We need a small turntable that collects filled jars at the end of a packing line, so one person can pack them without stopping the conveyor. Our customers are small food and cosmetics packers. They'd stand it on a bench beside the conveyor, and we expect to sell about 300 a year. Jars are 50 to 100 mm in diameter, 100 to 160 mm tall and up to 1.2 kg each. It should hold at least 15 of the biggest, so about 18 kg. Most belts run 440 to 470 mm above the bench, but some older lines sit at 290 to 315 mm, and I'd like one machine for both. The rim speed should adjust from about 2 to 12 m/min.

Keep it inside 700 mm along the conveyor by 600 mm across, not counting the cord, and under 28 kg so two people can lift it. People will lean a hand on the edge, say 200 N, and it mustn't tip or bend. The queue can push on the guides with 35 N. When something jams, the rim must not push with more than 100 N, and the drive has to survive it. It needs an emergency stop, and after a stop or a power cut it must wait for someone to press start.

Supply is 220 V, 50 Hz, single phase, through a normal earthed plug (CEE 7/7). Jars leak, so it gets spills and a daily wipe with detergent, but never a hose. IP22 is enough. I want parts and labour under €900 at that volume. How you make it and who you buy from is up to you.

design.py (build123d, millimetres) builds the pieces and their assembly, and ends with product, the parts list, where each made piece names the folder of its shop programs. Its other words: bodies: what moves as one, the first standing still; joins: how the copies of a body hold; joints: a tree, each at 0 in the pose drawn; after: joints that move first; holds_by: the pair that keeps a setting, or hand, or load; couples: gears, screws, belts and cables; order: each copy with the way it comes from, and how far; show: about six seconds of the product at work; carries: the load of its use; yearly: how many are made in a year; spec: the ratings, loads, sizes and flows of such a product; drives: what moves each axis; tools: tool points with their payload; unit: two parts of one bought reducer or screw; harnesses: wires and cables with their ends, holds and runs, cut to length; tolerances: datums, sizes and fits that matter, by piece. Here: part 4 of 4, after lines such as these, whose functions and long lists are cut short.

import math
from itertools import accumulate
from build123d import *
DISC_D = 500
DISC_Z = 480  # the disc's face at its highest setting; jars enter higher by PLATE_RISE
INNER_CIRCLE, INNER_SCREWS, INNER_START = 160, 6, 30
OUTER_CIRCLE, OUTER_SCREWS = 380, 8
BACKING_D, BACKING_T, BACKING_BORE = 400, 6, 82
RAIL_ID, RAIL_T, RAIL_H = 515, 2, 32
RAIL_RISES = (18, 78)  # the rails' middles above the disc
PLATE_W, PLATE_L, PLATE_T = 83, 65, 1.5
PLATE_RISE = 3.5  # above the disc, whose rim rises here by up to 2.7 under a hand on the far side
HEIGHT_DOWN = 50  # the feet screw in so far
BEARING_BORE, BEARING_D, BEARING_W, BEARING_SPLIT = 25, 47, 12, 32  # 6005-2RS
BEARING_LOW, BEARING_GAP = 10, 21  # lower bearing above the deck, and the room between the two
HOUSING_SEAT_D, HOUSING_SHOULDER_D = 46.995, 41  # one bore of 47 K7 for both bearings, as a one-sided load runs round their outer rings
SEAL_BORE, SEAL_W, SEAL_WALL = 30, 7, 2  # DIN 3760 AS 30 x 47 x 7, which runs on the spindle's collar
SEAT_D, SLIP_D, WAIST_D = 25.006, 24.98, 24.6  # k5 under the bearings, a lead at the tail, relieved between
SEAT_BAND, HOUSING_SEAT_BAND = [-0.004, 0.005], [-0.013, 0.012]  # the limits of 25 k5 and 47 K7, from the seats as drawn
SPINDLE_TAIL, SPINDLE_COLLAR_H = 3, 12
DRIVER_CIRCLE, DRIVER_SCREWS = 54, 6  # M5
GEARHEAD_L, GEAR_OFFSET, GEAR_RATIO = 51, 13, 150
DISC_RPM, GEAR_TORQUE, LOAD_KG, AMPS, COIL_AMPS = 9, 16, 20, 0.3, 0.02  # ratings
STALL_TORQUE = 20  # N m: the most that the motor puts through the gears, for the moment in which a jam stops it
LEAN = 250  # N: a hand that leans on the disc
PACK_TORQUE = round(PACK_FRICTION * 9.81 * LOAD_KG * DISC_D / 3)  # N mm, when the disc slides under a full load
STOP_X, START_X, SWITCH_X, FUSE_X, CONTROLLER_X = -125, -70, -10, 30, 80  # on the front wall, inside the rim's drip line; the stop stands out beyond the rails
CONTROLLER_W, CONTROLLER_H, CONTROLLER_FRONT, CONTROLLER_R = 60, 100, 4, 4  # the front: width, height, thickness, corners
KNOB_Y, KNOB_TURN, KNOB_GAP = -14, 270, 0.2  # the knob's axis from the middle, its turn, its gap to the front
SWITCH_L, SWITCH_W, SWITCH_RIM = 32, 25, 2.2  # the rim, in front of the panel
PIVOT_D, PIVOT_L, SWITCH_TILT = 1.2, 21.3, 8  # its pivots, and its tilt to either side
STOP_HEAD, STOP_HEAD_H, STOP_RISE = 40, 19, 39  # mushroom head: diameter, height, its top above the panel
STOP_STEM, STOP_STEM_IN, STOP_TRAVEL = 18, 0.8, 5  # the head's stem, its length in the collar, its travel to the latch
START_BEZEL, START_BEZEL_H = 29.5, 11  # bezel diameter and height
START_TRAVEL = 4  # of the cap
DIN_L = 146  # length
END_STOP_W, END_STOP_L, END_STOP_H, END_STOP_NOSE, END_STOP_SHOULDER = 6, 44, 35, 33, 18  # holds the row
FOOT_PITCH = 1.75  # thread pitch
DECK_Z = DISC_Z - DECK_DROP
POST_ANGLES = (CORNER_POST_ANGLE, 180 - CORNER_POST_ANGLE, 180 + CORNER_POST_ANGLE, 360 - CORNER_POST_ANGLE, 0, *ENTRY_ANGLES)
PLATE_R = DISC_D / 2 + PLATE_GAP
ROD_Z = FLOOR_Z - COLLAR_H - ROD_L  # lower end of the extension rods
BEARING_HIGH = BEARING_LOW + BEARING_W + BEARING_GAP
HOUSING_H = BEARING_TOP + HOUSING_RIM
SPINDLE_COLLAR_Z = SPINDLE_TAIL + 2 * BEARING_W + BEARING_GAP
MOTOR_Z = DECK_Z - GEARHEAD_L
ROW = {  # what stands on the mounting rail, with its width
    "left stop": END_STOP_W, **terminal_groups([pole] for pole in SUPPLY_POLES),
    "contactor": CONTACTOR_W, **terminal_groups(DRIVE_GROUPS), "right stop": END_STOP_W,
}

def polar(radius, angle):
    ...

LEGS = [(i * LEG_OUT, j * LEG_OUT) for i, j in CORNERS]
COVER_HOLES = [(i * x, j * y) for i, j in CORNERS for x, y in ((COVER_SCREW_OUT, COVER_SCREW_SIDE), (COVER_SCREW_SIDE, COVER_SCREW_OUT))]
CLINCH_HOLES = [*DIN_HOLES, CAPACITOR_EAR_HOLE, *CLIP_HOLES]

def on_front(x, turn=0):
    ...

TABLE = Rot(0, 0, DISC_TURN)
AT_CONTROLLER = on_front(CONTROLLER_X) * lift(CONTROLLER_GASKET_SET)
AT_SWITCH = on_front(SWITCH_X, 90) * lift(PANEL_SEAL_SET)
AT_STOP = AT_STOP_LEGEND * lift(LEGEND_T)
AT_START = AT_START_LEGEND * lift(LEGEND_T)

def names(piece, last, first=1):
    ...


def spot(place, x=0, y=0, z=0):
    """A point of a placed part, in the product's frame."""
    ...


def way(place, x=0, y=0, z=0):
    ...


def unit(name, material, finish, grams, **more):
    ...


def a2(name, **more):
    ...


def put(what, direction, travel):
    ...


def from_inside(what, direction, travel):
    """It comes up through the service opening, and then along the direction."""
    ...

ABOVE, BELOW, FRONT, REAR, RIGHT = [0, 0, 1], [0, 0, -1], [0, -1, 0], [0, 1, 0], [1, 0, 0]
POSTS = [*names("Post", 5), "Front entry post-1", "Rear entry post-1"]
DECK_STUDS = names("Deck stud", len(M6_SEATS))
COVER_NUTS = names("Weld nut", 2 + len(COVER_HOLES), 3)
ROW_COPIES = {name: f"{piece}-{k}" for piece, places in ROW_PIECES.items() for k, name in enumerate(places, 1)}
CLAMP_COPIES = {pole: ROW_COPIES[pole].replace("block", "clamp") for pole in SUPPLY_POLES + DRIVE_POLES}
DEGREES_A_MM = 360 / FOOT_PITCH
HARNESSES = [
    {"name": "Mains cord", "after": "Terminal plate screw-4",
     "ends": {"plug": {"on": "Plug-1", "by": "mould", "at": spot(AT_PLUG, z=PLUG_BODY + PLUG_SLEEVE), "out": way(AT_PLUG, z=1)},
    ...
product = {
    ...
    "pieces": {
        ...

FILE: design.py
        "Bar screw": a2("ISO4762 M5x20"),
        "Motor bolt": a2("ISO4762 M6x70"),
        "Post bolt": a2("ISO4762 M8x20"),
        "Cover screw": a2("ISO7045 M4x12"),
        "Terminal plate screw": a2("ISO7045 M4x8"),
        "Controller screw": a2("ISO7045 M4x12"),
        "Clinch nut": {"bought": "CLINCH M4"},
        "Cover stud": a2("STUD M4x15"),
        "Serrated washer": a2("serrated lock washer DIN 6798 A 4.3, stainless A2"),
        "Cover spacer": unit("aluminium round spacer M4 x 2, plain, outside 8", "aluminium 6061-T6", "aluminium", 0.2),
        "Nut M4": a2("ISO4032 M4"),
        "Nut M6": a2("ISO7040 M6"),
        "Lock nut": a2("ISO4035 M12"),
        "Washer M4": a2("ISO7089 M4"),
        "Spring washer M4": unit("spring lock washer M4, DIN 127 B, 4.1 x 7.6 x 0.9", "spring steel", "zinc steel", 0.2),
        "Washer M5": a2("ISO7089 M5"),
        "Washer M6": a2("ISO7089 M6"),
        "Washer M8": a2("ISO7089 M8"),
    },
    "bodies": {
        "frame": ["Cabinet-1"],
        "table": [
            "Disc-1", "Backing plate-1", "Hub-1", *names("Flange screw", DRIVER_SCREWS), "Spindle-1", "Bearing spacer-1", "Circlip-1", "Gearhead key-1",
            "Gearhead shaft-1", *names("Bearing inner ring", 2), *names("Hub screw", INNER_SCREWS), *names("Disc screw", OUTER_SCREWS),
        ],
        "rotor": ["Motor rotor-1"],
        "knob": ["Controller knob-1"],
        "rocker": ["Switch rocker-1"],
        "mushroom": ["Stop head-1"],
        "start cap": ["Start cap-1"],
        **{f"foot {k}": [f"Foot stud-{k}", f"Foot base-{k}"] for k in range(1, 5)},  # the base swivels on the stud's ball, and stands still as it turns
        **{f"nut {k}": [f"Lock nut-{k}"] for k in range(1, 5)},
    },
    "joins": [
        ["Floor frame-1", "Cabinet-1", "weld"],  # TIG, tacked, then closed all round in back-steps on a copper chill, and ground
        ["Drip hood-1", "Cabinet-1", "weld"],  # TIG, unbroken along the flange's top and ends
        *[[f"Threaded insert-{k}", "Floor frame-1", "weld"] for k in range(1, 5)],  # TIG
        *[[f"Threaded insert-{k + 4}", f"Extension tube-{k}", "weld"] for k in range(1, 5)],  # TIG, ground flush
        *[[f"Stud end-{k}", f"Extension tube-{k}", "weld"] for k in range(1, 5)],
        ["Transfer plate-1", "Plate bar-1", "weld"],  # TIG, from below: along the bar, and round the ends of both lips
        *[["Cabinet-1", stud, "weld"] for stud in names("Earth stud", 2)],  # capacitor discharge
        *[["Cabinet-1", stud, "weld"] for stud in DECK_STUDS],  # through a template
        *[["Cross member-1", stud, "weld"] for stud in names("Weld stud", 4)],
        ["Cross member-1", "Cabinet-1", "weld"],  # TIG: the flanges' ends to the side walls, and stitches along the deck
        *[["Cabinet-1", nut, "weld"] for nut in names("Weld nut", 2)],  # projection
        *[["Floor frame-1", nut, "weld"] for nut in COVER_NUTS],
        *[[inner, "Spindle-1", "press"] for inner in names("Bearing inner ring", 2)],
        ["Cover gasket-1", "Service cover-1", "glue"],
        ["Cover stud-1", "Service cover-1", "press"],
        ["Shaft seal-1", "Bearing housing-1", "press"],  # drawn as seated; free, its jacket is oversize and its lips are undersize
        *[[nut, "Terminal plate-1", "press"] for nut in names("Clinch nut", len(CLINCH_HOLES))],
        *[[stop, "Mounting rail-1", "clamp"] for stop in names("End stop", 2)],
        ["Switch housing-1", "Cabinet-1", "snap"],
    ],
    "joints": [
        {"name": "table", "type": "hinge", "on": "frame", "moves": "table", "at": [0, 0, DECK_Z + BEARING_HIGH], "axis": ABOVE},
        {"name": "rotor", "type": "hinge", "on": "frame", "moves": "rotor", "at": [-GEAR_OFFSET, 0, MOTOR_Z], "axis": ABOVE},
        {"name": "speed knob", "type": "hinge", "on": "frame", "moves": "knob", "at": spot(AT_CONTROLLER, 0, KNOB_Y, CONTROLLER_FRONT), "axis": REAR, "range": [0, KNOB_TURN]},
        {"name": "mains switch", "type": "hinge", "on": "frame", "moves": "rocker", "at": spot(AT_SWITCH, z=SWITCH_RIM / 2), "axis": way(AT_SWITCH, y=1), "range": [0, 2 * SWITCH_TILT]},
        # The mushroom latches when pressed, and a twist lets it go
        {"name": "emergency stop", "type": "slide", "on": "frame", "moves": "mushroom", "at": spot(AT_STOP, z=STOP_RISE), "axis": REAR, "range": [0, STOP_TRAVEL]},
        {"name": "start button", "type": "slide", "on": "frame", "moves": "start cap", "at": spot(AT_START, z=START_BEZEL_H), "axis": REAR, "range": [0, START_TRAVEL]},
        *[{"name": f"foot {k}", "type": "screw", "on": "frame", "moves": f"foot {k}", "at": [x, y, ROD_Z], "axis": ABOVE, "pitch": FOOT_PITCH,
           "range": [0, HEIGHT_DOWN * DEGREES_A_MM], "after": {f"lock nut {k}": -HEIGHT_DOWN * DEGREES_A_MM},
           "holds_by": [f"Lock nut-{k}", f"Threaded insert-{k + 4}"]} for k, (x, y) in enumerate(LEGS, 1)],
        *[{"name": f"lock nut {k}", "type": "screw", "on": f"foot {k}", "moves": f"nut {k}", "at": [x, y, ROD_Z], "axis": ABOVE, "pitch": FOOT_PITCH,
           "range": [-HEIGHT_DOWN * DEGREES_A_MM, 0]} for k, (x, y) in enumerate(LEGS, 1)],
    ],
    "couples": [{"follows": "rotor", "drive": "table", "ratio": GEAR_RATIO, "between": ["Motor rotor-1", "Gearhead shaft-1"], "unit": True}],
    # The gearhead bears 16 N m without end. A blocked pack slides on the disc below that; a wedged disc stalls the motor, whose cut-out drops the contactor
    "drives": [{"joint": "table", "by": ["Motor case-1", "Motor rotor-1"], "rated": GEAR_TORQUE, "peak": GEAR_TORQUE, "speed": DISC_RPM * 6, "brake": False}],
    "tools": [{"on": "Disc-1", "at": [0, 0, DISC_Z], "payload_kg": LOAD_KG}],
    "carries": [{"on": ["Disc-1"], "newtons": 10 * LOAD_KG}],
    "tolerances": {
        "Spindle": {"features": [{"at": [0, SEAT_D / 2, z], "size": SEAT_BAND} for z in (SPINDLE_TAIL + BEARING_W / 2, SPINDLE_COLLAR_Z - BEARING_W / 2)]},
        "Bearing housing": {"features": [{"at": [0, HOUSING_SEAT_D / 2, z], "size": HOUSING_SEAT_BAND} for z in (BEARING_LOW + BEARING_W / 2, HOUSING_H - SEAL_W / 2)]},
    },
    "harnesses": HARNESSES,
    "order": [
        # the welded cabinet
        {"put": ["Cabinet-1"]},
        {"group": "cross member", "steps": [{"put": ["Cross member-1"]}, put(names("Weld stud", 4), BELOW, 40)]},
        put("@cross member", BELOW, 170),
        put(DECK_STUDS, ABOVE, 10),
        put("Drip hood-1", FRONT, 20),
        from_inside("Earth stud-1", REAR, 25),
        from_inside("Earth stud-2", RIGHT, 25),
        from_inside(names("Weld nut", 2), REAR, 25),
        {"group": "floor", "steps": [{"put": ["Floor frame-1"]}, put(COVER_NUTS, ABOVE, 10), put(names("Threaded insert", 4), BELOW, 20)]},
        put("@floor", BELOW, 30),
        # posts on their arms; the entry posts take the transfer plate between them
        {"group": "entry", "steps": [
            {"put": ["Transfer plate-1"]},
            put("Plate bar-1", BELOW, 20),
            put("Front entry post-1", FRONT, 15), put("Washer M5-1", FRONT, 15), put("Bar screw-1", FRONT, 30),
            put("Rear entry post-1", REAR, 15), put("Washer M5-2", REAR, 15), put("Bar screw-2", REAR, 30),
        ]},
        {"group": "posts", "steps": [
            {"put": ["Arm ring-1"]},
            put(names("Post", 5), ABOVE, 10),
            put("@entry", ABOVE, 10),
            put(names("Washer M8", len(POSTS)), BELOW, 10),
            put(names("Post bolt", len(POSTS)), BELOW, 25),
        ]},
        put("@posts", ABOVE, 100),
        put(names("Washer M6", 8, 5), ABOVE, 20),
        put(names("Nut M6", 8, 5), ABOVE, 20),
        # spindle unit
        {"group": "spindle", "steps": [
            {"put": ["Bearing housing-1"]},
            put(["Bearing inner ring-1", "Bearing outer ring-1"], ABOVE, 60),
            put("Bearing spacer-1", ABOVE, 50),
            put(["Bearing inner ring-2", "Bearing outer ring-2"], ABOVE, 30),  # a flat mandrel pushes both rings, down to the spacer
            put("Housing circlip-1", ABOVE, 20),
            put("Shaft seal-1", ABOVE, 20),  # with grease between its lips
            put("Spindle-1", ABOVE, 65),  # pressed in behind a guide mandrel, with a sleeve under the lower inner ring
            put("Circlip-1", BELOW, 15),
        ]},
        put("Deck seal-1", ABOVE, 30),
        put("@spindle", ABOVE, 190),
        put(names("Washer M6", 4), ABOVE, 20),  # bedded in sealant, as they lie inside the O-ring
        put(names("Nut M6", 4), ABOVE, 20),
        # gear motor
        {"group": "gear motor", "steps": [
            {"put": ["Gearhead case-1", "Gearhead shaft-1", "Motor case-1", "Motor rotor-1"]},
            put("Gearhead key-1", way(TABLE, x=1), 15),
        ]},
        put("@gear motor", BELOW, 190),
        put(names("Washer M6", 12, 9), BELOW, 110),
        put(names("Motor bolt", 4), BELOW, 170),
        # controls
        put("Controller gasket-1", FRONT, 40),
        put(["Controller case-1", "Controller knob-1", "Controller rocker-1", "Controller boot-1"], FRONT, 150),
        put(names("Controller screw", 2), FRONT, 20),  # with thread locker, to 0.4 N m
        put(["Switch housing-1", "Switch rocker-1", "Switch boot-1"], FRONT, 35),
        put(names("Button seal", 2) + ["Fuse holder seal-1"], FRONT, 40),
        put("Stop legend-1", FRONT, 10),
        put(["Stop body-1", "Stop head-1"], FRONT, 20),
        from_inside("Stop nut-1", REAR, 70),
        from_inside("Stop contacts-1", REAR, 60),
        put("Start legend-1", FRONT, 10),
        put(["Start barrel-1", "Start cap-1"], FRONT, 25),
        from_inside("Start nut-1", REAR, 25),
        from_inside("Start contacts-1", REAR, 15),
        put("Fuse holder-1", FRONT, 40),
        from_inside("Fuse holder nut-1", REAR, 70),
        put("Fuse-1", FRONT, 30),
        put("Fuse cap seal-1", FRONT, 30),
        put("Fuse cap-1", FRONT, 15),
        put(["Gland body-1", "Gland seal-1", "Gland dome nut-1"], REAR, 15),  # the dome nut is tightened only once the cord is in
        from_inside("Gland locknut-1", FRONT, 70),
        # terminals and wiring
        from_inside("Nut M4-1", REAR, 35),
        from_inside("Nut M4-3", RIGHT, 35),
        put(names("Standoff", 4), BELOW, 160),
        {"group": "terminals", "steps": [
            {"put": ["Terminal plate-1"]},
            put(names("Clinch nut", len(CLINCH_HOLES)), ABOVE, 10),
            put(["Mounting rail-1", "Run capacitor-1", "Cord clip-1", *names("Wire clip", 2)], BELOW, 20),
            put(names("Terminal plate screw", 7, 5), BELOW, 25),
            *[put([row[name] for row in (ROW_COPIES, CLAMP_COPIES) if name in row], RIGHT, DIN_L + END_STOP_W) for name in ROW],  # each snaps onto the rail by a spring foot
        ]},
        put("@terminals", BELOW, 120),
        put(names("Terminal plate screw", 4), BELOW, 120),
        put(["Plug-1", "Plug contacts-1"], REAR, 60),
        put(names("Terminal plate screw", 10, 8), BELOW, 120),  # these close the clips
        *[from_inside(copy, REAR, 35) for copy in ("Washer M4-1", "Spring washer M4-1", "Nut M4-2")],
        *[from_inside(copy, RIGHT, 35) for copy in ("Washer M4-2", "Spring washer M4-2", "Nut M4-4")],
        # turntable
        put("Hub-1", ABOVE, 140),
        put(names("Flange screw", DRIVER_SCREWS), ABOVE, 20),  # crosswise, to 5 N m
        put("Backing plate-1", ABOVE, 120),
        put("Disc-1", ABOVE, 120),
        put(names("Hub screw", INNER_SCREWS) + names("Disc screw", OUTER_SCREWS), ABOVE, 25),
        # rails, the lower one first
        *[step for r in range(2) for step in (
            put(f"Rail-{r + 1}", ABOVE, 110),
            *[put(f"Rail screw-{len(POSTS) * r + k}", [*polar(-1, a), 0], 15) for k, a in enumerate(POST_ANGLES, 1)],
        )],
        # the cover, after the electrical tests; it takes its earth lead while it lies under the cabinet
        {"group": "cover", "steps": [
            {"put": ["Service cover-1"]},
            put("Cover stud-1", BELOW, 20),
            put("Cover gasket-1", ABOVE, 20),
            put(names("Cover spacer", len(COVER_HOLES)), ABOVE, 20),
            *[put(copy, ABOVE, 20) for copy in ("Serrated washer-1", "Nut M4-5", "Washer M4-3", "Spring washer M4-3", "Nut M4-6")],
        ]},
        put("@cover", BELOW, 20),
        put(names("Cover screw", len(COVER_HOLES)), BELOW, 15),
        # extension rods and feet
        *[step for k in range(1, 5) for step in (
            {"group": f"rod {k}", "steps": [{"put": [f"Extension tube-{k}"]}, put(f"Stud end-{k}", ABOVE, 20), put(f"Threaded insert-{k + 4}", BELOW, 20)]},
            put(f"@rod {k}", BELOW, 25),  # tightened on its shoulder to 20 N m
            {"group": f"foot {k}", "steps": [{"put": [f"Foot stud-{k}", f"Foot base-{k}"]}, put(f"Lock nut-{k}", ABOVE, 40)]},
            put(f"@foot {k}", BELOW, 35),
        )],
    ],
    "show": [
        {"move": {"mains switch": 2 * SWITCH_TILT}, "seconds": 0.4},
        {"move": {"start button": START_TRAVEL}, "seconds": 0.25},
        {"move": {"start button": 0}, "seconds": 0.25},
        {"move": {"speed knob": KNOB_TURN, "table": 27}, "seconds": 1},
        {"move": {"table": 243}, "seconds": 4, "steady": True},
        {"move": {"emergency stop": STOP_TRAVEL, "table": 251}, "seconds": 0.3},
    ],
    "spec": {
        "size": [603, 519, 575],  # at the highest setting, without the cord
        "grams": 25000,
        "volts": 220,
        "ip": 22,  # against spills and drips; it is wiped, not hosed
        "watts": 25,
        "work": [{"drive": "table", "by": "motor", "out": "table", "travel": 360, "newtons": PACK_TORQUE, "rated": 1000 * GEAR_TORQUE}],  # N mm
        "loads": [
            {"on": "Disc-1", "newtons": 10 * LOAD_KG, "way": BELOW, "at": [0, 0, DISC_Z]},
            {"on": "Disc-1", "newtons": 10 * LOAD_KG / 2, "way": BELOW, "at": [0, -DISC_D / 4, DISC_Z]},  # half full, all on one side
            {"on": "Disc-1", "newtons": LEAN, "way": BELOW, "at": [0, -(DISC_D + BACKING_D) / 4, DISC_Z]},  # a palm at the rim
            {"on": "Transfer plate-1", "newtons": 15, "way": BELOW, "at": [-PLATE_R - PLATE_L / 2, 0, DISC_Z + PLATE_RISE]},  # the largest container
            {"on": "Rail-2", "newtons": 40, "way": RIGHT, "at": [RAIL_ID / 2, 0, DISC_Z + RAIL_RISES[1]]},  # the queue's push
            {"joint": "table", "newton_metres": STALL_TORQUE},
        ],
        "mates": [["Spindle-1", "shaft seat 6005"], ["Bearing housing-1", "housing seat 6005"],
                  ["Gearhead shaft-1", "keyed shaft 15"], ["Spindle-1", "keyed hub 15"],
                  *[["Cabinet-1", "22 hole", spot(on_front(x)), FRONT] for x in (STOP_X, START_X)]],
    },
}
